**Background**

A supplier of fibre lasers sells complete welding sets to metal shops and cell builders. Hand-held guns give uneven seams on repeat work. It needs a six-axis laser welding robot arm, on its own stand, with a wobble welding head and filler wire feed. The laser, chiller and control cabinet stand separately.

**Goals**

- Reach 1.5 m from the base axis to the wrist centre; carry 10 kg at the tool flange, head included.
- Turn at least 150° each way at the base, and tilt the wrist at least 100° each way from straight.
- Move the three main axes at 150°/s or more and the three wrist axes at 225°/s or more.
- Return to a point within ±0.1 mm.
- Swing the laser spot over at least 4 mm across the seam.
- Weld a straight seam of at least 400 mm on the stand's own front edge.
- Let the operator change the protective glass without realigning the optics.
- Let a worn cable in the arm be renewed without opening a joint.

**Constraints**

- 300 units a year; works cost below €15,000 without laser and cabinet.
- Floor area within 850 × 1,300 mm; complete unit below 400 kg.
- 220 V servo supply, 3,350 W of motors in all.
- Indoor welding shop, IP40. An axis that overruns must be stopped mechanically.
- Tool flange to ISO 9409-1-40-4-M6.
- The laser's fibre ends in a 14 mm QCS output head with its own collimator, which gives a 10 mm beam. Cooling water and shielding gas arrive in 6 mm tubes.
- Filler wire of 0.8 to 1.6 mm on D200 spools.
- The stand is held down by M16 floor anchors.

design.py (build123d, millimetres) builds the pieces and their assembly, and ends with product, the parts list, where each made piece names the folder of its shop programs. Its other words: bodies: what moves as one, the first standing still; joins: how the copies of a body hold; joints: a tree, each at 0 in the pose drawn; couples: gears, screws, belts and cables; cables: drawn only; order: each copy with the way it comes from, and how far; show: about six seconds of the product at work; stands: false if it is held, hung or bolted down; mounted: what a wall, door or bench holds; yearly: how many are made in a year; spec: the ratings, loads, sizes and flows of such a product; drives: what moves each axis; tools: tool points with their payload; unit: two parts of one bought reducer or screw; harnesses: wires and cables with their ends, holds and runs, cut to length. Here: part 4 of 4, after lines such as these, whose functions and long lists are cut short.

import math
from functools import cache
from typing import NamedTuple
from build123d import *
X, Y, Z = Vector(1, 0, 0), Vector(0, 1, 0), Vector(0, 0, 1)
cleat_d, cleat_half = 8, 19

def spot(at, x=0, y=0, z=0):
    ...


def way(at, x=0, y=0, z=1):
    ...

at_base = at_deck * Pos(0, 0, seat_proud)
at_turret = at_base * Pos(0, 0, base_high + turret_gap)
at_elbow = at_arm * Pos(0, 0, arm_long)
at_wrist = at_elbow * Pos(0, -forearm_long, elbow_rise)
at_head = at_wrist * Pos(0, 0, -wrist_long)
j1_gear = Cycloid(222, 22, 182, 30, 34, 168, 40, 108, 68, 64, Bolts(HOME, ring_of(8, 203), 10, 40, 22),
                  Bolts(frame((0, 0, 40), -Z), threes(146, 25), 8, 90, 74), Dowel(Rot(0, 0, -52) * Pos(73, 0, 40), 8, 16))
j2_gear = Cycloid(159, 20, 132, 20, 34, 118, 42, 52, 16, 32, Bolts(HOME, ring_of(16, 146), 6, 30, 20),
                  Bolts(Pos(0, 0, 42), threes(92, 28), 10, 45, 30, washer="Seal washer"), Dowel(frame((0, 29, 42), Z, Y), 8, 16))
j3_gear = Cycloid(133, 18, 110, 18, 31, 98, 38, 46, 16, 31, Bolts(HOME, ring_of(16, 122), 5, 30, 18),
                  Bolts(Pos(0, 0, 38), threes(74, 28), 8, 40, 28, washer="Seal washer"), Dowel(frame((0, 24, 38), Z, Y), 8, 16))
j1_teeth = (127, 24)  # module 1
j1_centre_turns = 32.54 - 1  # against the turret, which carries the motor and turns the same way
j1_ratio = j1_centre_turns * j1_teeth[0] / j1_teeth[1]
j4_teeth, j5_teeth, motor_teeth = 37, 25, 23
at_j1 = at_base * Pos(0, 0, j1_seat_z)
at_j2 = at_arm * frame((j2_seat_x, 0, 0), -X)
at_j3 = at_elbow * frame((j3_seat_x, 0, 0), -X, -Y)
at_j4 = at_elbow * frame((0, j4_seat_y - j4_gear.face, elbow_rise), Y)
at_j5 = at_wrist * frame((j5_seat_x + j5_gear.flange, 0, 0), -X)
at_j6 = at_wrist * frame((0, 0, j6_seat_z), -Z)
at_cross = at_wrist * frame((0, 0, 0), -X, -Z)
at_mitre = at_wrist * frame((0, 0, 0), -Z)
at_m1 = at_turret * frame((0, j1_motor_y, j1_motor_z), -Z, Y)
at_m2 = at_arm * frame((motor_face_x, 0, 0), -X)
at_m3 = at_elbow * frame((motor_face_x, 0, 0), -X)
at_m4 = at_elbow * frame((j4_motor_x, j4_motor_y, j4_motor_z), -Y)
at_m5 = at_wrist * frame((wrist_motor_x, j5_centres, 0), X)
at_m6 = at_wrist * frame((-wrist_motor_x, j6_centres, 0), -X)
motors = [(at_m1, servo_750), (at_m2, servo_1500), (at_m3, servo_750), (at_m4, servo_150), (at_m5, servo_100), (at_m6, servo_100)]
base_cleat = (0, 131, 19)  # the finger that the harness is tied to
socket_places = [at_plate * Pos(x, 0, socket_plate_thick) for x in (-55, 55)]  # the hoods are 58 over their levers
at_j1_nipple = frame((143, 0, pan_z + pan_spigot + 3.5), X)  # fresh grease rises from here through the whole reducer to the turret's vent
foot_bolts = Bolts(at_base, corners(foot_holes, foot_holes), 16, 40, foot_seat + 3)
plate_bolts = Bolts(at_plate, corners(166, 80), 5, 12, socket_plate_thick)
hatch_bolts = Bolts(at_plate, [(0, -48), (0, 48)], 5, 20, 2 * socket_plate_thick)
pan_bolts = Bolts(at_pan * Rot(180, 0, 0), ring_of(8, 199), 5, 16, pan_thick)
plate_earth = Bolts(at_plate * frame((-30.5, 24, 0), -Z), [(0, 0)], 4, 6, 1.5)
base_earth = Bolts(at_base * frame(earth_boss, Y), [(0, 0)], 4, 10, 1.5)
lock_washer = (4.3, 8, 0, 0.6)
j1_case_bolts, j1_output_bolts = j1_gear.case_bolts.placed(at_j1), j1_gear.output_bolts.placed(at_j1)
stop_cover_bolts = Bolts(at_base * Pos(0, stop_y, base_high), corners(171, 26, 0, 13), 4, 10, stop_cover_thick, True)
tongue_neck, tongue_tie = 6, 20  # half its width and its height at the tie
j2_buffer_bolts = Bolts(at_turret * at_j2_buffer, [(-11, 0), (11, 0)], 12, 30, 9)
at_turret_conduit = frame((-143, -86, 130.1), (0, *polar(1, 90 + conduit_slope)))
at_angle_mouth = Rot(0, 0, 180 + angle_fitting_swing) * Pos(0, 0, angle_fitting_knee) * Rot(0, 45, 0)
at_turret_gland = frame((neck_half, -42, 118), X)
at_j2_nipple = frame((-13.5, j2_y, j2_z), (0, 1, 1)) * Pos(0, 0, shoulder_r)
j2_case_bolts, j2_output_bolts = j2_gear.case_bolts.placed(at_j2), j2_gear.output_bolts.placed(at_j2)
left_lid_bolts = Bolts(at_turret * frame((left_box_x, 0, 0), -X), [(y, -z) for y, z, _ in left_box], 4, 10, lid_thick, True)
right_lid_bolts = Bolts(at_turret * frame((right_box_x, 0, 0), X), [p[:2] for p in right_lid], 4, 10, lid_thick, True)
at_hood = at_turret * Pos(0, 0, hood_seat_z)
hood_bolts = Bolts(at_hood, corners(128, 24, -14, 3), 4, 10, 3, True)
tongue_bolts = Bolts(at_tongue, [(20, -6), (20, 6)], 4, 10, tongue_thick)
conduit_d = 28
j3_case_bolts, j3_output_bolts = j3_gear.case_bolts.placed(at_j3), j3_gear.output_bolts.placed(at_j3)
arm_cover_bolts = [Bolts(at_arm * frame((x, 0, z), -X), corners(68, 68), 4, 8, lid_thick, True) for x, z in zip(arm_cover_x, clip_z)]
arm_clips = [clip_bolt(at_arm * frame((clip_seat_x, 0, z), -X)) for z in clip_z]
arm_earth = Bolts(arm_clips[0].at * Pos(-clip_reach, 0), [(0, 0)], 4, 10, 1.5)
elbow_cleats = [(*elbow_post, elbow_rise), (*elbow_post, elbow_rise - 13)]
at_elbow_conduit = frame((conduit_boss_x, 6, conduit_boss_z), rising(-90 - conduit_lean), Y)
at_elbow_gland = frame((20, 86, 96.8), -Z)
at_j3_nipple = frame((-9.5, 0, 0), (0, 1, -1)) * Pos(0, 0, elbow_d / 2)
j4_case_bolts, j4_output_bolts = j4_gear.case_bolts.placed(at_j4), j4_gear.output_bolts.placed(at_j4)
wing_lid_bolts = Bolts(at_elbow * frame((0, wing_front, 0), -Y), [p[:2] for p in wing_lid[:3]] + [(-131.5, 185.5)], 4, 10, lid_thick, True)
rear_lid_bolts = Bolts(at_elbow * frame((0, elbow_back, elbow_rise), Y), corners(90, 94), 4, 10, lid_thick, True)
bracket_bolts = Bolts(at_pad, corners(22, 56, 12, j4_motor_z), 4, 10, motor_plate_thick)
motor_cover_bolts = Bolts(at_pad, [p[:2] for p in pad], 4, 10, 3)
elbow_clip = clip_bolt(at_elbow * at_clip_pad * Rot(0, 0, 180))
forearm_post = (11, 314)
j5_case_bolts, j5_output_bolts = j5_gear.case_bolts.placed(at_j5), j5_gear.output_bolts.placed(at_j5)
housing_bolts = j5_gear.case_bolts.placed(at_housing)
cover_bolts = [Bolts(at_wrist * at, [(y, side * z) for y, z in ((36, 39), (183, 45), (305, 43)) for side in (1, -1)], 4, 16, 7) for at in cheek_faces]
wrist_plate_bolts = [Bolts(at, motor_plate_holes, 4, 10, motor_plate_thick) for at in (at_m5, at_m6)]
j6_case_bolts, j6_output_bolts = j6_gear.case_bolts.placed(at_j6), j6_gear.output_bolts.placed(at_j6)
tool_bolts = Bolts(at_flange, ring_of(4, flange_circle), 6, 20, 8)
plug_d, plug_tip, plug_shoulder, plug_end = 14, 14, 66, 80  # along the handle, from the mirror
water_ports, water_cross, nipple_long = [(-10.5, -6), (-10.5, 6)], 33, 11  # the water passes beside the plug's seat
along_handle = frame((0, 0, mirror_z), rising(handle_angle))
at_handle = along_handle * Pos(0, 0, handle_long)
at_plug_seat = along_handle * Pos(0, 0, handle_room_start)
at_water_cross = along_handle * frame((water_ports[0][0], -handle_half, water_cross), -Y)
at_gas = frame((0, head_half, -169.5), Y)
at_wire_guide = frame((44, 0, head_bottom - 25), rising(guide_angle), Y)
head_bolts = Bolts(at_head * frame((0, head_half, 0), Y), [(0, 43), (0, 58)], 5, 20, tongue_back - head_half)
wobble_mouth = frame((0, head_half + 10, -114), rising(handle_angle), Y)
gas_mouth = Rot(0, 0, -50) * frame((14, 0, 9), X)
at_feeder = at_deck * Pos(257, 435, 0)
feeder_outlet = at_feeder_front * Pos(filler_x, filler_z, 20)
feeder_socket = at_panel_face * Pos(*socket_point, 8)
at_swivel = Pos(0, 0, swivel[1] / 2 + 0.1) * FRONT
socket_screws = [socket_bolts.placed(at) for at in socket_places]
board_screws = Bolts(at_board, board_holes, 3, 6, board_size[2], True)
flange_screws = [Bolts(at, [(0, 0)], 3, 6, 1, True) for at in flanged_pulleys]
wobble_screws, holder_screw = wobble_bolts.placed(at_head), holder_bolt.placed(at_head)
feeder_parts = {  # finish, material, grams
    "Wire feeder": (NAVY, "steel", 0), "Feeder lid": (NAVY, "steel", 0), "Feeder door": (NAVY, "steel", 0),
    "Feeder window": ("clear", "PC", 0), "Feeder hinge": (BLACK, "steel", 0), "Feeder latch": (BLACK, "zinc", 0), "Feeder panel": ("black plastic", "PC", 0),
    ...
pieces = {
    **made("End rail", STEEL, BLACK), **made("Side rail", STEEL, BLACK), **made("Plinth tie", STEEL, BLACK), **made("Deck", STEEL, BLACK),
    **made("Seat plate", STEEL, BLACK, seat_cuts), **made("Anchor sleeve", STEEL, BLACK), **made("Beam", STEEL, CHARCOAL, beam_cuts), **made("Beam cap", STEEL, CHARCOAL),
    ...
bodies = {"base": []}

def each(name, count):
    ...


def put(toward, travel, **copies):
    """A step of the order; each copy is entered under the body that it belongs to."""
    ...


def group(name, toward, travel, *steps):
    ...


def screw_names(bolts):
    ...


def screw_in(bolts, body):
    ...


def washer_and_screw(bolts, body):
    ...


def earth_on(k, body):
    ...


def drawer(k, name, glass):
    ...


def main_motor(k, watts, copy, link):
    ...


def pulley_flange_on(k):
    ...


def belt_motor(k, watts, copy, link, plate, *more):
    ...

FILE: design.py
def cycloid(j, g, toward, case, carrier, **more):
    parts = {case: [f"{j} reducer case-1", f"{j} output seal-1"], carrier: [f"{j} carrier-1", *each(f"{j} main bearing", 2), *each(f"{j} cycloid disc", 2), *each(f"{j} crank", 3)]}
    parts[carrier] += each(f"{j} centre bearing", g is j1_gear)
    return group(f"{j} reducer", toward, 100, put(Z, 200, **parts, **more), put(toward, 30, **{carrier: f"{g.dowel.name()}-{j[1]}"}),
                 put("opened", 0, **{case: f"O-ring {g.pilot - 3}-1"}))  # stretched over the pilot


def wave(j, toward, case, hub, shaft, *seals):
    return put(toward, 90, **{case: [f"{j} circular spline-1", f"{j} crossed roller bearing-1", *seals], hub: f"{j} flexspline-1", shaft: f"{j} wave generator-1"})


# Every screw and set screw goes in with thread lock; nipples, plugs and the screws that end in a gear room with thread sealant.
# The lids get liquid gasket, and the reducers' output faces a bead of it round the rim; the screws there are 12.9, at the reducer maker's torque.
# The arm's screw holes lie inside that bead, and the input gears' holes lead to the motors: a seal washer closes each.
input_seal_copies = ["Input seal 30-1", *each("Input seal 28", 2)]
order = [
    put(Z, 100, base="Side rail-1"), put(-X, 100, base=each("End rail", 2) + each("Plinth tie", 2)), put(-X, 100, base="Side rail-2"), put(Z, 50, base="Deck-1"),
    put(Z, 30, base="Seat plate-1"), put(-Z, 90, base=each("Anchor sleeve", 4)),
    *group("beam", Z, 50, put(Z, 50, base="Beam-1"), put(X, 20, base="Beam cap-1"), put(-X, 20, base="Beam cap-2")),
    put(Z, 30, base=["Base dowel-1", "Diamond pin-1"]),
    *group("J1", Z, 60,
           put(Z, 200, base="Base-1"), *cycloid("J1", j1_gear, Z, "base", "turret", input1="J1 centre gear-1"), screw_in(j1_case_bolts, "base"),
           *group("J1 stop", Z, 45, put(Z, 50, base="Stop dog-1"), put(X, 10, base="Buffer-1"), put(-X, 10, base="Buffer-2")), put(Z, 30, base="Stop cover-1"), screw_in(stop_cover_bolts, "base"),
           put(Z, 15, input1="Gear bearing inner ring-1", turret="Gear bearing outer ring-1"),
           *group("turret", Z, 120, put(Z, 200, turret="Turret-1"), put(-Z, 60, turret="Tube seal-1")), screw_in(j1_output_bolts, "turret"),
           *group("grease pan", -Z, 230, put(Z, 50, base="J1 grease pan-1"), put(Z, 20, base="J1 cable tube-1"), put("opened", 0, base="O-ring 179-2")), screw_in(pan_bolts, "base")),
    put(Z, 10, base=each("Foot washer", 4)), screw_in(foot_bolts, "base"), *earth_on(1, "base"),
    *main_motor(1, 750, 1, "turret"),
    *cycloid("J2", j2_gear, -X, "turret", "arm"), screw_in(j2_case_bolts, "turret"), *main_motor(2, 1500, 1, "turret"),
    *group("J2 stop", -X, 20, put(-X, 20, turret="Shoulder stop block-1"), put(Y, 10, turret="Shoulder buffer-1"), put(-Y, 10, turret="Shoulder buffer-2")), screw_in(j2_buffer_bolts, "turret"),
    put(way(at_j1_nipple), 15, base="Grease nipple-1"), put(X, 15, turret="Vent plug-1"), put(way(at_j2_nipple), 15, turret="Grease nipple-2"),
    put(way(at_turret_conduit), 20, turret="Conduit angle fitting-1"), put(X, 15, turret="Turret gland-1"), put(Z, 15, turret="Zero pin-1"),
    put(Z, 15, turret="Cable tongue-1"), screw_in(tongue_bolts, "turret"),
    put(-X, 60, arm="Upper arm-1"), *washer_and_screw(j2_output_bolts, "arm"),
    *group("elbow", X, 40,
           put(Z, 200, elbow="Elbow-1"), put(-X, 60, elbow=each("Elbow stop pin", 2)), *cycloid("J3", j3_gear, -X, "elbow", "arm"), screw_in(j3_case_bolts, "elbow"), *main_motor(3, 750, 2, "elbow"),
           put(-X, 30, elbow=each("Elbow buffer", 2)),
           put(way(at_j3_nipple), 15, elbow="Grease nipple-3"), put(way(at_elbow_conduit), 15, elbow="Conduit gland-1"), put(-Z, 15, elbow="Elbow gland-1")),
    *washer_and_screw(j3_output_bolts, "arm"),
    # The J4 reducer is screwed to the forearm on the bench, and then to the elbow through its rear opening
    *group("forearm", -Y, 100,
           put(Z, 200, forearm="Forearm-1"), put(Y, 25, forearm=["J4 cable tube-1", "Dowel 4x10-1"]),
           *group("J4 reducer", Y, 100, wave("J4", Z, "forearm", "elbow", "input4"), put(Y, 20, input4="J4 pulley-1"), put(X, 15, input4="Set screw M3x4-1")), screw_in(j4_case_bolts, "forearm")),
    *washer_and_screw(j4_output_bolts, "elbow"),
    *belt_motor(4, 150, 1, "elbow", "J4 motor bracket", *pulley_flange_on(4)), screw_in(bracket_bolts, "elbow"), put("wound", 0, elbow="J4 belt-1"),  # slipped on with the motor slack
    *group("wrist", -Y, 110, put(Z, 100, wrist="Wrist body-1"), put(X, 25, wrist="Dowel 4x10-2"), put(Y, 15, wrist="Grease nipple-4")),
    wave("J5", X, "forearm", "wrist", "input5"),
    screw_in(j5_case_bolts, "forearm"), *washer_and_screw(j5_output_bolts, "wrist"),
    put(X, 20, input5="J5 pulley-1"), put(Y, 25, input5="Set screw M3x10-5"),
    *group("cross shaft", -X, 70,
           put(Z, 100, forearm="Bearing housing-1"), put(X, 20, forearm="Support bearing inner ring-1", wrist="Support bearing outer ring-1"),
           put(X, 10, forearm="Shaft bearing outer ring-2", cross="Shaft bearing inner ring-2"), put(X, 50, cross="Cross shaft-1"),
           put(-X, 40, cross="Bearing spacer-1"), put(-X, 25, forearm="Wave washer-1"), put(-X, 20, forearm="Shaft bearing outer ring-1", cross="Shaft bearing inner ring-1"),
           put(X, 20, cross="Mitre shim-1"), put(X, 20, cross="Mitre gear-1"), put(-Z, 15, cross="Set screw M3x4-2"), put(way(at_cross, 0, 1, 0), 15, cross="Set screw M3x4-4"),
           put(-X, 20, cross="Wrist pulley-4"), put(-X, 10, cross="Wrist pulley flange-4"), screw_in(flange_screws[3], "cross"), put(-Z, 25, cross="Set screw M3x10-4")),
    screw_in(housing_bolts, "forearm"),
    *group("J6 reducer", -Z, 70, wave("J6", Z, "wrist", "tool", "input6", "J6 input seal-1"),
           put(Z, 20, input6="Mitre shim-2"), put(Z, 20, input6="Mitre gear-2"), put(X, 15, input6="Set screw M3x4-3"), put(way(at_mitre, 0, 1, 0), 15, input6="Set screw M3x4-5")),
    put(-Z, 40, wrist="Wrist cap-1"), screw_in(j6_case_bolts, "wrist"), put(-Z, 15, wrist="Flange seal-1"),
    *group("tool flange", -Z, 20, put(Z, 20, tool="Tool flange-1"), put(Z, 15, tool="Dowel 3x8-1"), put(-Z, 15, tool="Tool dowel-1")), screw_in(j6_output_bolts, "tool"),
    put(Z, 15, wrist="Sight plug-1"),
    *belt_motor(5, 100, 1, "forearm", "Motor plate", *pulley_flange_on(5)), screw_in(wrist_plate_bolts[0], "forearm"),
    *belt_motor(6, 100, 2, "forearm", "Motor plate"), screw_in(wrist_plate_bolts[1], "forearm"),
    put("wound", 0, forearm=["J5 belt-1", "J6 belt-1"]),  # slipped on with the motors slack
    *pulley_flange_on(6),  # both J6 pulleys have two flanges, so this one follows the belt
    *earth_on(2, "arm"), put(-X, 60, arm=each("Conduit clip", 2) + each("Drain plug", 2)), *[screw_in(b, "arm") for b in arm_clips],
    *group("socket plate", Y, 45,
           put(Y, 20, base="Socket plate-1"), *[put(Y, 20, base=[f"Socket housing-{k}", f"Socket insert-{k}"]) for k in (1, 2)], *[screw_in(b, "base") for b in socket_screws], *earth_on(0, "base")),
    screw_in(plate_bolts, "base"),
    *group("battery hatch", Y, 45, put(Y, 20, base="Battery hatch-1"), put(-Y, 10, base=each("Board spacer", 4)), put(-Y, 10, base="Battery board-1"), screw_in(board_screws, "base")),
    screw_in(hatch_bolts, "base"),
    put(-X, 20, turret="Left turret lid-1"), screw_in(left_lid_bolts, "turret"), put(X, 40, turret="Right turret lid-1"), screw_in(right_lid_bolts, "turret"),
    put(Z, 90, turret="Cable hood-1"), screw_in(hood_bolts, "turret"),
    put(-X, 20, arm=each("Arm cover", 2)), *[screw_in(b, "arm") for b in arm_cover_bolts],
    put(-Y, 20, elbow="Junction lid-1"), screw_in(wing_lid_bolts, "elbow"), put(Y, 20, elbow="Rear lid-1"), screw_in(rear_lid_bolts, "elbow"),
    put(X, 80, elbow="J4 motor cover-1"), screw_in(motor_cover_bolts, "elbow"),
    put(X, 20, forearm="Side cover-1"), put(-X, 20, forearm="Side cover-2"), *[screw_in(b, "forearm") for b in cover_bolts],
    put(-Y, 10, base="Base scale-1", turret="Turret scale-1", arm="Shoulder scale-1", forearm="Fork scale-1", wrist="Wrist scale-1"), put((0, -1, -0.7), 30, arm="Elbow scale-1"),
    put(-Z, 20, tool="Head bracket-1"), screw_in(tool_bolts, "tool"),
    *group("head", -Y, 60,
           put(Z, 100, tool="Head body-1"), put(Y, 40, tool="Wobble mirror-1"), screw_in(wobble_screws, "tool"), put(Y, 10, tool="Gas fitting-1"),
           put(-X, 10, tool="Drawer gasket-1"), *drawer(0, "Lens drawer", "Focus lens"), *drawer(1, "Window drawer", "Protective window"),
           put(way(at_handle), 65, tool=each("Hose nipple", 2)), put(way(at_water_cross), 12, tool="Set screw M4x8-2"),
           put(-Z, 10, tool="Dowel 3x8-2"), put(-Z, 10, tool="Wire bracket-1"), put(-Z, 25, tool="Barrel-1"),
           *group("nozzle", -Z, 15, put(Z, 20, tool="Nozzle-1"), put(Z, 20, tool="Nozzle nut-1")),
           *group("wire guide", -Y, 30, put(Z, 20, tool="Wire guide-1"), *[put(-way(at_wire_guide), 90, tool=name) for name in ("Guide nut-1", "Guide holder-1")]),
           *washer_and_screw(holder_screw, "tool")),
    screw_in(head_bolts, "tool"), put(way(at_handle), 15, tool="Handle gland-1"), put(way(at_handle), 110, tool=["Fibre plug-1", "Fibre boot-1"]), put(Y, 14, tool="Set screw M4x8-1"),
    put(Z, 20, elbow=["Sleeve holder-1", "Sleeve swivel-1"]), screw_in(elbow_clip, "elbow"),
    *group("feeder", Z, 50, put(Z, 50, base=[f"{name}-1" for name in feeder_parts]), put(-Z, 15, base=each("Feeder foot", 4))),
]

# Supply: the six drivers, the brake relays and the stop circuit are in the controller's cabinet; an emergency stop takes both rails
# of the power socket away, and the brakes close by their springs.
#   Power socket, 220 V three-phase from driver 1 to 6: U, V, W and earth of each motor; 4.8, 7.5, 4.8, 1.6, 1.1 and 1.1 A, three times that for a second
#   Power socket, earth: a wire each to socket plate, encoder socket, base and upper arm; turret, elbow and forearm are earthed through their motors
#   Power socket, 24 V from brake relay 1 to 6: a pair to each brake, 0.3 to 0.8 A
#   Encoder socket, 5 V 0.15 A from each driver: a supply pair and a data pair, twisted and screened, to each encoder; the screen has its own pin at both ends
#   Battery board, 3.6 V lithium cell behind a fuse and a diode: a third pair to each encoder, which keeps its turn count, 0.05 mA
#   Process sleeve, from the laser cabinet: fibre, water feed and return, shielding gas, and +-15 V 1 A with the wobble mirror's signal
#   Feeder cable, from the laser cabinet: 24 V 2 A, feed and retract
# Through J1 and J4 the fine-stranded PTFE wires and thin cables lie loose and greased in one braid. The thickest, of 2.8, bear 640 degrees a metre;
# J1 asks 590 of them, over the 280 that lie on its axis, and J4 500
axes = [(1, 750, 1, 0.75, 4.8), (2, 1500, 1, 1.5, 7.5), (3, 750, 2, 0.75, 4.8), (4, 150, 1, 0.5, 1.6), (5, 100, 1, 0.5, 1.1), (6, 100, 2, 0.5, 1.1)]  # joint, watts, copy, mm2, amps


def motor_ends(*joints):
    ends = {}
    for k, watts, copy, *_ in (axes[k - 1] for k in joints):
        at, servo = motors[k - 1]
        plugs = ("Micro-Fit 2x3", "JST GH 7") if servo.square == 40 else ("M17 6", "M12 8")  # the round ones go on after their leads have passed the gland
        for end, part, plug in zip("me", ("brake", "encoder"), plugs):
            mouth = at * servo.mouth(end == "e")
            ends[f"{end}{k}"] = {"on": f"Motor {watts} W {part}-{copy}", "by": plug, "at": spot(mouth), "out": way(mouth), "row": way(at), "fitted_in_place": servo.square > 40, "keyed": "lead length and label"}
    return ends


# The plug pairs behind the junction lid, where the elbow's and the wrist's harness part from the arm's, lie on the floor and back wall of the passage: kind, y, z, row.
# Each is of another family and pitch (4.2, 2.5, 3 and 2), so no half fits any but its own mate
junction_places = {"elbow_power": ("Mini-Fit 2x6", 31, 128, Y), "elbow_signal": ("Nano-Fit 2x7", 59, 126.5, Y), "wrist_power": ("Micro-Fit 2x6", 81.5, 143, Z), "wrist_signal": ("DF11 14", 82, 167, Z)}


def junction_plugs(part, side):
    return {name: {"on": "Elbow-1", "by": kind, "at": spot(at_elbow, -60, y, z), "out": side * X, "row": row,
                   **({"mates": f"Arm.{name}"} if side > 0 else {})} for name, (kind, y, z, row) in junction_places.items() if part in name}


def first_pin(end, k, pins):
    """Pins before those of joint k: the base's sockets serve six joints, the junction's plugs two, and the others one."""
    return pins * (k - 1 if end in ("power", "signal", "battery") else (k - 1) % 2 if "_" in end else 0)


def motor_cores(k):
    """Pin, net, colour and amps."""
    amps = axes[k - 1][4]
    return [(1, f"J{k}_U", "brown", amps), (2, f"J{k}_V", "black", amps), (3, f"J{k}_W", "grey", amps)]


def motor_wires(k, start, end):
    """Every motor's earth, and the phases of the three large ones."""
    cores = motor_cores(k) * (k < 4) + [(4, "PE", "green-yellow", 0)]
    return [[net, *(f"{e}.{first_pin(e, k, 6) + n}" for e in (start, end)), f"{axes[k - 1][3]} mm2 600 V PTFE flex {colour}", amps] for n, net, colour, amps in cores]


def cable(kind, d, start, end, pin, cores):
    return {"kind": kind, "d": d, "from": start, "to": end, "cores": [[net, str(pin(start, n)), str(pin(end, n)), colour, amps] for n, net, colour, amps in cores]}


def motor_cables(k, start, end):
    """Every motor's brake pair, and the phases of the three small ones."""
    def pin(at, n):
        return first_pin(at, k, 6) + n

    brake = 0.8 if k < 4 else 0.3
    return [cable("2x0.25 600 V PTFE robot cable", 2.5, start, end, pin, [(5, f"J{k}_BRAKE+", "orange", brake), (6, f"J{k}_BRAKE-", "blue", brake)]),
            *[cable("3x0.34 600 V PTFE robot cable", 2.8, start, end, pin, motor_cores(k))] * (k > 3)]


def encoder_cables(k, start, end):
    """A screened star quad, whose fifth core is the drain wire, and the battery pair, which in the base goes to the board."""
    def pin(at, n):
        return first_pin(at, k, {"signal": 5, "battery": 2}.get(at, 7)) + n - 5 * (at == "battery")

    quad = [(1, f"J{k}_5V", "red", 0.15), (2, f"J{k}_0V", "black", 0.15), (3, f"J{k}_DATA+", "blue", 0.02), (4, f"J{k}_DATA-", "white", 0.02), (5, f"J{k}_SCREEN", "grey", 0)]
    return [cable("5x0.14 screened PTFE robot cable", 2.8, start, end, pin, quad),
            cable("2x0.14 PTFE robot cable", 2.1, "battery" if start == "signal" else start, end, pin, [(6, f"VBAT{k}", "orange", 0.001), (7, "GND", "brown", 0.001)])]


def earth_end(bolt, out):
    return {"on": screw_names(bolt)[0], "by": "ring M4", "at": spot(bolt.at, z=lock_washer[3]), "out": out, "row": way(bolt.at)}


def socket_end(k):
    at = socket_places[k - 1]
    return {"on": f"Socket housing-{k}", "drawn": f"Socket insert-{k}", "by": "heavy-duty 42", "at": spot(at, z=-10), "out": -Y, "amps": 10, "fitted_in_place": True, "keyed": "coding pins"}


def gland_hold(copy, at):
    return {"by": copy, "at": spot(at, z=10), "along": way(at)}


def clip_hold(k):
    at = arm_clips[k - 1].at
    return {"by": f"Conduit clip-{k}", "at": spot(at, z=conduit_d / 2 + 2.6), "along": way(at, 0, 1, 0)}


def head_end(copy, at, by):
    return {"on": copy, "by": by, "at": spot(at_head * at), "out": way(at)}


def tie_hold(copy, cleat_at, along, aside, bundle):
    return {"tie": copy, "at": cleat_at + along * (cleat_half - 7) + aside * (cleat_d + bundle) / 2, "along": along}


def covered(cover, *via):
    return {"via": list(via), "cover": cover}


# The fitter bends the loop further than it lies, as the sleeve springs back to a round of about 450
sleeve_loop = [(195, -825, 1265), (275, -820, 1345), (300, -810, 1300), (260, -810, 1120), (150, -780, 935), (0, -755, 890), (-75, -695, 990), (-50, -610, 1120),
               (35, -500, 1190), (110, -390, 1230), (115, -305, 1285), (75, -220, 1375)]
sleeve_fall = [(10, 65, 1315), (-25, 140, 1125), (90, 175, 925), (240, 185, 720), (355, 130, 525), (400, 55, 350), (390, -60, 250), (380, -190, 310),
               (370, -245, 505), (395, -300, 705), (490, -300, 915), (605, -300, 1120), (645, -300, 1325)]

# The filler wire is pushed through a liner of coiled steel, a Bowden conduit of 7, which is taped along the sleeve as far as the elbow.
# Behind the arm its slack hangs in a free bow, which comes round into the feeder in line with the outlet
guide_mouth, outlet_mouth = at_head * at_wire_guide * Pos(0, 0, 38), at_feeder * feeder_outlet
liner_way = {"tool": [(130, -830, 1120), (215, -835, 1160), (315, -845, 1165)],
             "forearm": [(405, -835, 1095), (445, -795, 990), (430, -730, 890), (370, -650, 830), (285, -565, 835), (215, -500, 900)],
             "elbow": [(160, -440, 1010), (125, -385, 1170), (100, -315, 1305), (80, -220, 1390), (80, -105, 1415), (70, 75, 1335)],
             "turret": [(60, 260, 1160)],
             "base": [(60, 410, 940), (70, 450, 715), (115, 335, 515), (180, 160, 405), (235, 90, 310), (255, 110, 210)]}
arm_ends = [("m1", "e1"), ("m2", "e2"), *[("elbow_power", "elbow_signal")] * 2, *[("wrist_power", "wrist_signal")] * 2]
harnesses = [
    {"name": "Arm", "after": screw_names(arm_clips[1])[0],
     "ends": {"power": socket_end(1), "signal": socket_end(2), "battery": {"board": "Battery board-1", "ref": "J1"},
              "plate_earth": earth_end(plate_earth, -Z), "base_earth": earth_end(base_earth, Z), "arm_earth": earth_end(arm_earth, Z),
              **motor_ends(1, 2), **junction_plugs("elbow", -1), **junction_plugs("wrist", -1)},
     "holds": {
         "base": tie_hold("Base-1", spot(at_base, *base_cleat), -Y, Z, 17), "split": {"at": spot(socket_places[1], -3, -3, -42), "along": (0.3, -1, -0.25)},
         "axis": {"tie": "Cable tongue-1", "at": spot(at_hood, z=tongue_tie), "along": Z},
         "right": gland_hold("Turret gland-1", at_turret * at_turret_gland), "left": gland_hold("Conduit angle fitting-1", at_turret * at_turret_conduit * at_angle_mouth),
         "low": clip_hold(1), "high": clip_hold(2), "junction": gland_hold("Conduit gland-1", at_elbow * at_elbow_conduit)},
     "runs": [
         ["power", 150, "base"], ["signal", 33, "split"], ["battery", 120, "split"], ["split", 135, "base"], ["plate_earth", 45, "power"], ["base_earth", 80, "power"], ["low", 50, "arm_earth"],
         covered("braid", "base", 415, (0, 35, 116), (0, 0, 150), (0, 0, 300), "axis"),
         covered("braid", "axis", 300, (-22, -4, 460), (-45, -6, 425), (-42, -16, 380), (-5, -42, 368), "right"),
         covered("braid", "axis", 330, (-26, 7, 465), (-54, 8, 425), (-62, 2, 375), (-115, -40, 345), "left"),
         covered("conduit 7", "right", 345, (130, 20, 420), (120, 110, 430), "m1"), covered("sleeve", "right", 390, (125, 40, 440), (80, 180, 455), "e1"),
         covered("conduit 7", "right", 135, "m2"), covered("sleeve", "right", 215, "e2"),
         covered("conduit 21", "left", 366, (-177, -145, 435), (-168, -160, 497), "low"), covered("conduit 21", "low", 181, "high"), covered("conduit 21", "high", 351, (-150, -156, 1175), "junction"),
         ["junction", 88, "elbow_power"], ["junction", 100, "elbow_signal"], ["junction", 129, "wrist_power"], ["junction", 145, "wrist_signal"]],
     "wires": [wire for k, (motor, _) in enumerate(arm_ends, 1) for wire in motor_wires(k, "power", motor)]
     + [["PE", f"power.{39 + n}", end, "1.5 mm2 600 V PTFE flex green-yellow"] for n, end in enumerate(("signal.42", "arm_earth.1", "base_earth.1", "plate_earth.1"))],
     "cables": [c for k, (motor, encoder) in enumerate(arm_ends, 1) for c in motor_cables(k, "power", motor) + encoder_cables(k, "signal", encoder)]},
    {"name": "Elbow", "after": screw_names(arm_clips[1])[0],
     "ends": {**junction_plugs("elbow", 1), **motor_ends(3, 4)},
     "holds": {"branch": tie_hold("Elbow-1", spot(at_elbow, *elbow_cleats[1]), -X, -Y, 14), "down": gland_hold("Elbow gland-1", at_elbow * at_elbow_gland)},
     "runs": [["elbow_power", 72, "branch"], ["elbow_signal", 61, "branch"], ["branch", 95, "m4"], ["branch", 110, "e4"], ["branch", 99, (28, -104, 1308), (27, -82, 1292), "down"],
              covered("conduit 7", "down", 200, (60, -50, 1162), "m3"), covered("sleeve", "down", 190, (80, -55, 1162), "e3")],
     "wires": [wire for k in (3, 4) for wire in motor_wires(k, "elbow_power", f"m{k}")],
     "cables": [c for k in (3, 4) for c in motor_cables(k, "elbow_power", f"m{k}") + encoder_cables(k, "elbow_signal", f"e{k}")]},
    {"name": "Wrist", "after": screw_names(arm_clips[1])[0],
     "ends": {**junction_plugs("wrist", 1), **motor_ends(5, 6)},
     "holds": {"bore": tie_hold("Elbow-1", spot(at_elbow, *elbow_cleats[0]), -Y, -X, 10), "forearm": tie_hold("Forearm-1", spot(at_wrist, *forearm_post), Y, -X, 10)},
     "runs": [["wrist_power", 82, "bore"], ["wrist_signal", 76, "bore"], covered("braid", "bore", 425, "forearm"),
              ["forearm", 100, "m5"], ["forearm", 115, "e5"], ["forearm", 180, (12, -600, 1298), "m6"], ["forearm", 190, (26, -600, 1299), "e6"]],
     "wires": [wire for k in (5, 6) for wire in motor_wires(k, "wrist_power", f"m{k}")],
     "cables": [c for k in (5, 6) for c in motor_cables(k, "wrist_power", f"m{k}") + encoder_cables(k, "wrist_signal", f"e{k}")]},
    # With the head fitted, programs keep J6 within 180 each way for the fibre, and turn the handle away from the forearm at J5's ends;
    # the ranges are the bare robot's
    {"name": "Process",
     "ends": {"laser": {"by": "open", "at": (645, -300, 1535), "out": (-0.3, 0, -1)},  # it hangs from the laser cabinet's mast
              "fibre": head_end("Fibre boot-1", along_handle * Pos(0, 0, plug_end), "lead"),
              **{name: head_end(copy, at_plug_seat * Pos(*p, nipple_long), "fitting") for name, copy, p in zip(("feed", "return"), each("Hose nipple", 2), water_ports)},
              "gas": head_end("Gas fitting-1", at_gas * gas_mouth, "fitting"), "wobble": head_end("Wobble mirror-1", wobble_mouth, "M8 4")},
     "holds": {"handle": gland_hold("Handle gland-1", at_head * at_handle),
               "elbow": {"by": "Sleeve swivel-1", "at": spot(elbow_clip.at * at_swivel), "along": way(elbow_clip.at, 0, 1, 0)}},
     "runs": [["fibre", 30, "handle"], ["feed", 57, "handle"], ["return", 57, "handle"], ["gas", 140, "handle"], ["wobble", 84, "handle"],
              covered("conduit 21", "handle", 1720, *sleeve_loop, "elbow"), covered("conduit 21", "elbow", 3030, *sleeve_fall, "laser")],
     "cables": [{"kind": "armoured fibre", "d": 5, "from": "laser", "to": "fibre"},
                *[{"kind": f"{colour} PU hose", "d": 6, "from": "laser", "to": end} for end, colour in (("feed", "blue"), ("return", "red"), ("gas", "black"))],
                {"kind": "4x0.5 screened robot cable", "d": 6.5, "from": "laser", "to": "wobble",
                 "cores": [["+15V", "1", "1", "brown", 1], ["-15V", "2", "2", "blue", 1], ["0V", "3", "3", "black", 1], ["WOBBLE", "4", "4", "white", 0.02]]}]},
    {"name": "Feeder",
     "ends": {"laser": {"by": "open", "at": (640, 120, 4), "out": -X}, "feeder": {"on": "Feeder socket-1", "by": "M12 4", "at": spot(at_feeder * feeder_socket), "out": way(feeder_socket)}},
     "runs": [["feeder", 400, (360, 140, 110), (430, 120, 70), (520, 120, 6), "laser"]],
     "cables": [{"kind": "4x0.5 cable", "d": 6, "from": "laser", "to": "feeder",
                 "cores": [["+24V", "1", "1", "brown", 2], ["FEED", "2", "2", "white", 0.02], ["0V", "3", "3", "blue", 2], ["RETRACT", "4", "4", "black", 0.02]]}]},
]


def hinge(name, on, moves, at, axis=None, travel=None):
    return {"name": name, "type": "hinge", "on": on, "moves": moves, "at": at.position, "axis": axis or way(at), **({"range": travel} if travel else {})}


def drive(joint, watts, copy, torque, ratio, speed, reducer, peak, **more):
    """Rated is the lesser of the reducer's rating and the motor's torque through the gearing at 80%; peak is what both allow to start and stop."""
    return {"joint": joint, "by": [f"Motor {watts} W stator-{copy}", f"Motor {watts} W rotor-{copy}"], "rated": min(reducer, round(0.8 * torque * ratio, 1)), "peak": peak, "speed": speed, "brake": True, **more}


def pose(seconds, *angles):
    return {"move": {f"J{k + 1}": angle for k, angle in enumerate(angles)}, "seconds": seconds}


# A point every 100 mm of a seam along the beam's front edge, with the focus on the work
seam = [(-23.1, -13.7, -53, 2.2, 39.1, -22.2), (-15.4, -11.4, -56.1, 6.8, 40.1, -18.4), (-7.2, -10, -57.9, 11.8, 41.1, -14.4),
        (1.3, -9.6, -58.4, 17, 41.9, -10.3), (9.8, -10.3, -57.5, 22.1, 42.8, -6.1), (17.9, -12, -55.3, 26.7, 43.6, -2)]

product = {
    "name": "Six-axis laser welding robot",
    "yearly": 300,
    "pieces": pieces,
    "bodies": bodies,
    "joins": [
        *[[a, b, "weld"] for a in each("Side rail", 2) for b in each("End rail", 2) + each("Plinth tie", 2)],  # MAG
        *[["Deck-1", b, "weld"] for b in each("Side rail", 2) + each("End rail", 2) + each("Plinth tie", 2) + ["Beam-1"]],
        *[["Beam-1", b, "weld"] for b in each("Beam cap", 2)],
        *[["Seat plate-1", b, "weld"] for b in ["Deck-1", *each("Plinth tie", 2)]], *[["Deck-1", b, "weld"] for b in each("Anchor sleeve", 4)],
        *[[a, "Seat plate-1", "press"] for a in ("Base dowel-1", "Diamond pin-1")],
        *[[f"Dowel 8x16-{k}", f"J{k} carrier-1", "press"] for k in (1, 2, 3)],
        ["Dowel 4x10-1", "J4 circular spline-1", "press"], ["Dowel 4x10-2", "Wrist body-1", "press"], ["Dowel 3x8-1", "Tool flange-1", "press"], ["Dowel 3x8-2", "Head body-1", "press"],
        *[[f"{scale} scale-1", f"{link}-1", "glue"] for scale, link in (("Base", "Base"), ("Turret", "Turret"), ("Shoulder", "Upper arm"), ("Elbow", "Upper arm"), ("Fork", "Forearm"), ("Wrist", "Wrist body"))],
        ["Gear bearing inner ring-1", "J1 centre gear-1", "press"], ["Drawer gasket-1", "Head body-1", "glue"],
        ["Tool dowel-1", "Tool flange-1", "press"], ["J1 cable tube-1", "J1 grease pan-1", "glue"], ["Tube seal-1", "Turret-1", "press"], ["Flange seal-1", "Wrist cap-1", "press"],
        *[[a, b, "press"] for a, b in zip(input_seal_copies, ("Turret-1", "Turret-1", "Elbow-1"))],
        *[[a, "Bearing housing-1", "press"] for a in ("Support bearing inner ring-1", "Shaft bearing outer ring-2")],
        *[[a, "Elbow-1", "press"] for a in each("Elbow stop pin", 2)], *[[a, b, "glue"] for a, b in zip(each("Elbow buffer", 2), each("Elbow stop pin", 2))],
        *[[a, "Shoulder stop block-1", "glue"] for a in each("Shoulder buffer", 2)], *[[a, "Stop dog-1", "glue"] for a in each("Buffer", 2)],
        *[[a, b, how] for a in each("Feeder foot", 4) for b, how in (("Wire feeder-1", "glue"), ("Deck-1", "rests"))],
        ["Feeder window-1", "Feeder door-1", "glue"], *[[a, "Feeder panel-1", "glue"] for a in ("Feeder display-1", "Feeder keypad-1")],
    ],
    "joints": [
        hinge("J1", "base", "turret", at_j1, Z, [-165, 165]),
        hinge("J2", "turret", "arm", at_j2, -X, [-95, 70]),
        hinge("J3", "arm", "elbow", at_j3, -X, [-85, 75]),
        hinge("J4", "elbow", "forearm", at_j4 * Pos(0, 0, 22), -Y, [-180, 180]),
        hinge("J5", "forearm", "wrist", at_wrist, -X, [-25, 205]),  # 115 each way from straight
        hinge("J6", "wrist", "tool", at_j6, -Z, [-360, 360]),
        hinge("J1 centre gear", "turret", "input1", at_j1 * Pos(0, 0, 16)), hinge("J1 rotor", "turret", "rotor1", at_m1, Z),
        hinge("J2 rotor", "turret", "rotor2", at_m2), hinge("J3 rotor", "elbow", "rotor3", at_m3),
        hinge("J4 input", "elbow", "input4", at_j4 * Pos(0, 0, 30), -Y), hinge("J4 rotor", "elbow", "rotor4", at_m4),
        hinge("J5 input", "forearm", "input5", at_j5), hinge("J5 rotor", "forearm", "rotor5", at_m5),
        hinge("J6 input", "wrist", "input6", at_j6), hinge("J6 cross shaft", "wrist", "cross", at_cross * Pos(0, 0, 40)), hinge("J6 rotor", "forearm", "rotor6", at_m6),
        # The cross shaft's bearings are in the forearm, so it and the J6 rotor also turn once with each turn of J5; its angle counts from the wrist
    ],
    "couples": [
        {"follows": "J1 centre gear", "drive": "J1", "ratio": j1_centre_turns, "between": ["J1 centre gear-1", "J1 crank-1"], "unit": True},
        {"follows": "J1 rotor", "drive": "J1 centre gear", "ratio": -j1_teeth[0] / j1_teeth[1], "between": ["J1 input gear-1", "J1 centre gear-1"], "unit": True},
        {"follows": "J2 rotor", "drive": "J2", "ratio": 164, "between": ["J2 input gear-1", "J2 crank-1"], "unit": True},
        {"follows": "J3 rotor", "drive": "J3", "ratio": -149, "between": ["J3 input gear-1", "J3 crank-1"], "unit": True},
        {"follows": "J4 input", "drive": "J4", "ratio": 51, "between": ["J4 wave generator-1", "J4 circular spline-1"], "unit": True},
        {"follows": "J4 rotor", "drive": "J4 input", "between": ["Wrist pulley-1", "J4 pulley-1"], "belt": "J4 belt-1"},
        {"follows": "J5 input", "drive": "J5", "ratio": -80, "between": ["J5 wave generator-1", "J5 flexspline-1"], "unit": True},
        {"follows": "J5 rotor", "drive": "J5 input", "between": ["Wrist pulley-2", "J5 pulley-1"], "belt": "J5 belt-1"},
        {"follows": "J6 input", "drive": "J6", "ratio": -80, "between": ["J6 wave generator-1", "J6 flexspline-1"], "unit": True},
        {"follows": "J6 cross shaft", "drive": "J6 input", "ratio": -1, "between": ["Mitre gear-1", "Mitre gear-2"]},
        {"follows": "J6 rotor", "drive": "J6 cross shaft", "between": ["Wrist pulley-3", "Wrist pulley-4"], "belt": "J6 belt-1"},
    ],
    "drives": [
        drive("J1", 750, 1, 2.39, j1_ratio, 190, 490, 940), drive("J2", 1500, 1, 4.78, 164, 173, 412, 1029), drive("J3", 750, 2, 2.39, 149, 223, 245, 612),
        drive("J4", 150, 1, 0.48, 51 * j4_teeth / motor_teeth, 250, 39, 93), drive("J5", 100, 1, 0.32, 80 * j5_teeth / motor_teeth, 270, 29, 56),
        drive("J6", 100, 2, 0.32, 80, 336, 10, 30, **{"with": "J5"}),
    ],
    "tools": [{"on": "Tool flange-1", "at": at_head.position, "payload_kg": 10}],
    "harnesses": harnesses,
    "cables": [{"d": 7, "finish": "#3b3d42 plastic",
                "through": [["tool", spot(guide_mouth), way(guide_mouth)], *[[body, p] for body, points in liner_way.items() for p in points], ["base", spot(outlet_mouth), -way(outlet_mouth)]]}],
    "order": order,
    "show": [
        pose(1.0, -55, 10, 25, 50, 70, -80), pose(1.0, -29.7, -12.9, -42.1, -1.6, 27.4, -26), pose(0.4, -29.9, -16.7, -48.8, -1.9, 37.9, -25.7),
        *[{**pose(0.4, *angles), "steady": True} for angles in seam],
        pose(0.4, 15.1, -6.6, -49.8, 21.6, 33.2, 2.2), pose(1.0, 0, 0, 0, 0, 0, 0),
    ],
    "stands": False,
    "mounted": each("Side rail", 2) + each("End rail", 2),  # these are shimmed level on the floor; the anchors themselves pull on the deck over its sleeves
    # 150 kg of arm, and an estimate of 200 kg for the plinth, the feeder and the head
    "spec": {"grams": 350000, "volts": 220, "watts": 3350, "ip": 40, "mates": [["Tool flange-1", "PCD 40"]]},
}
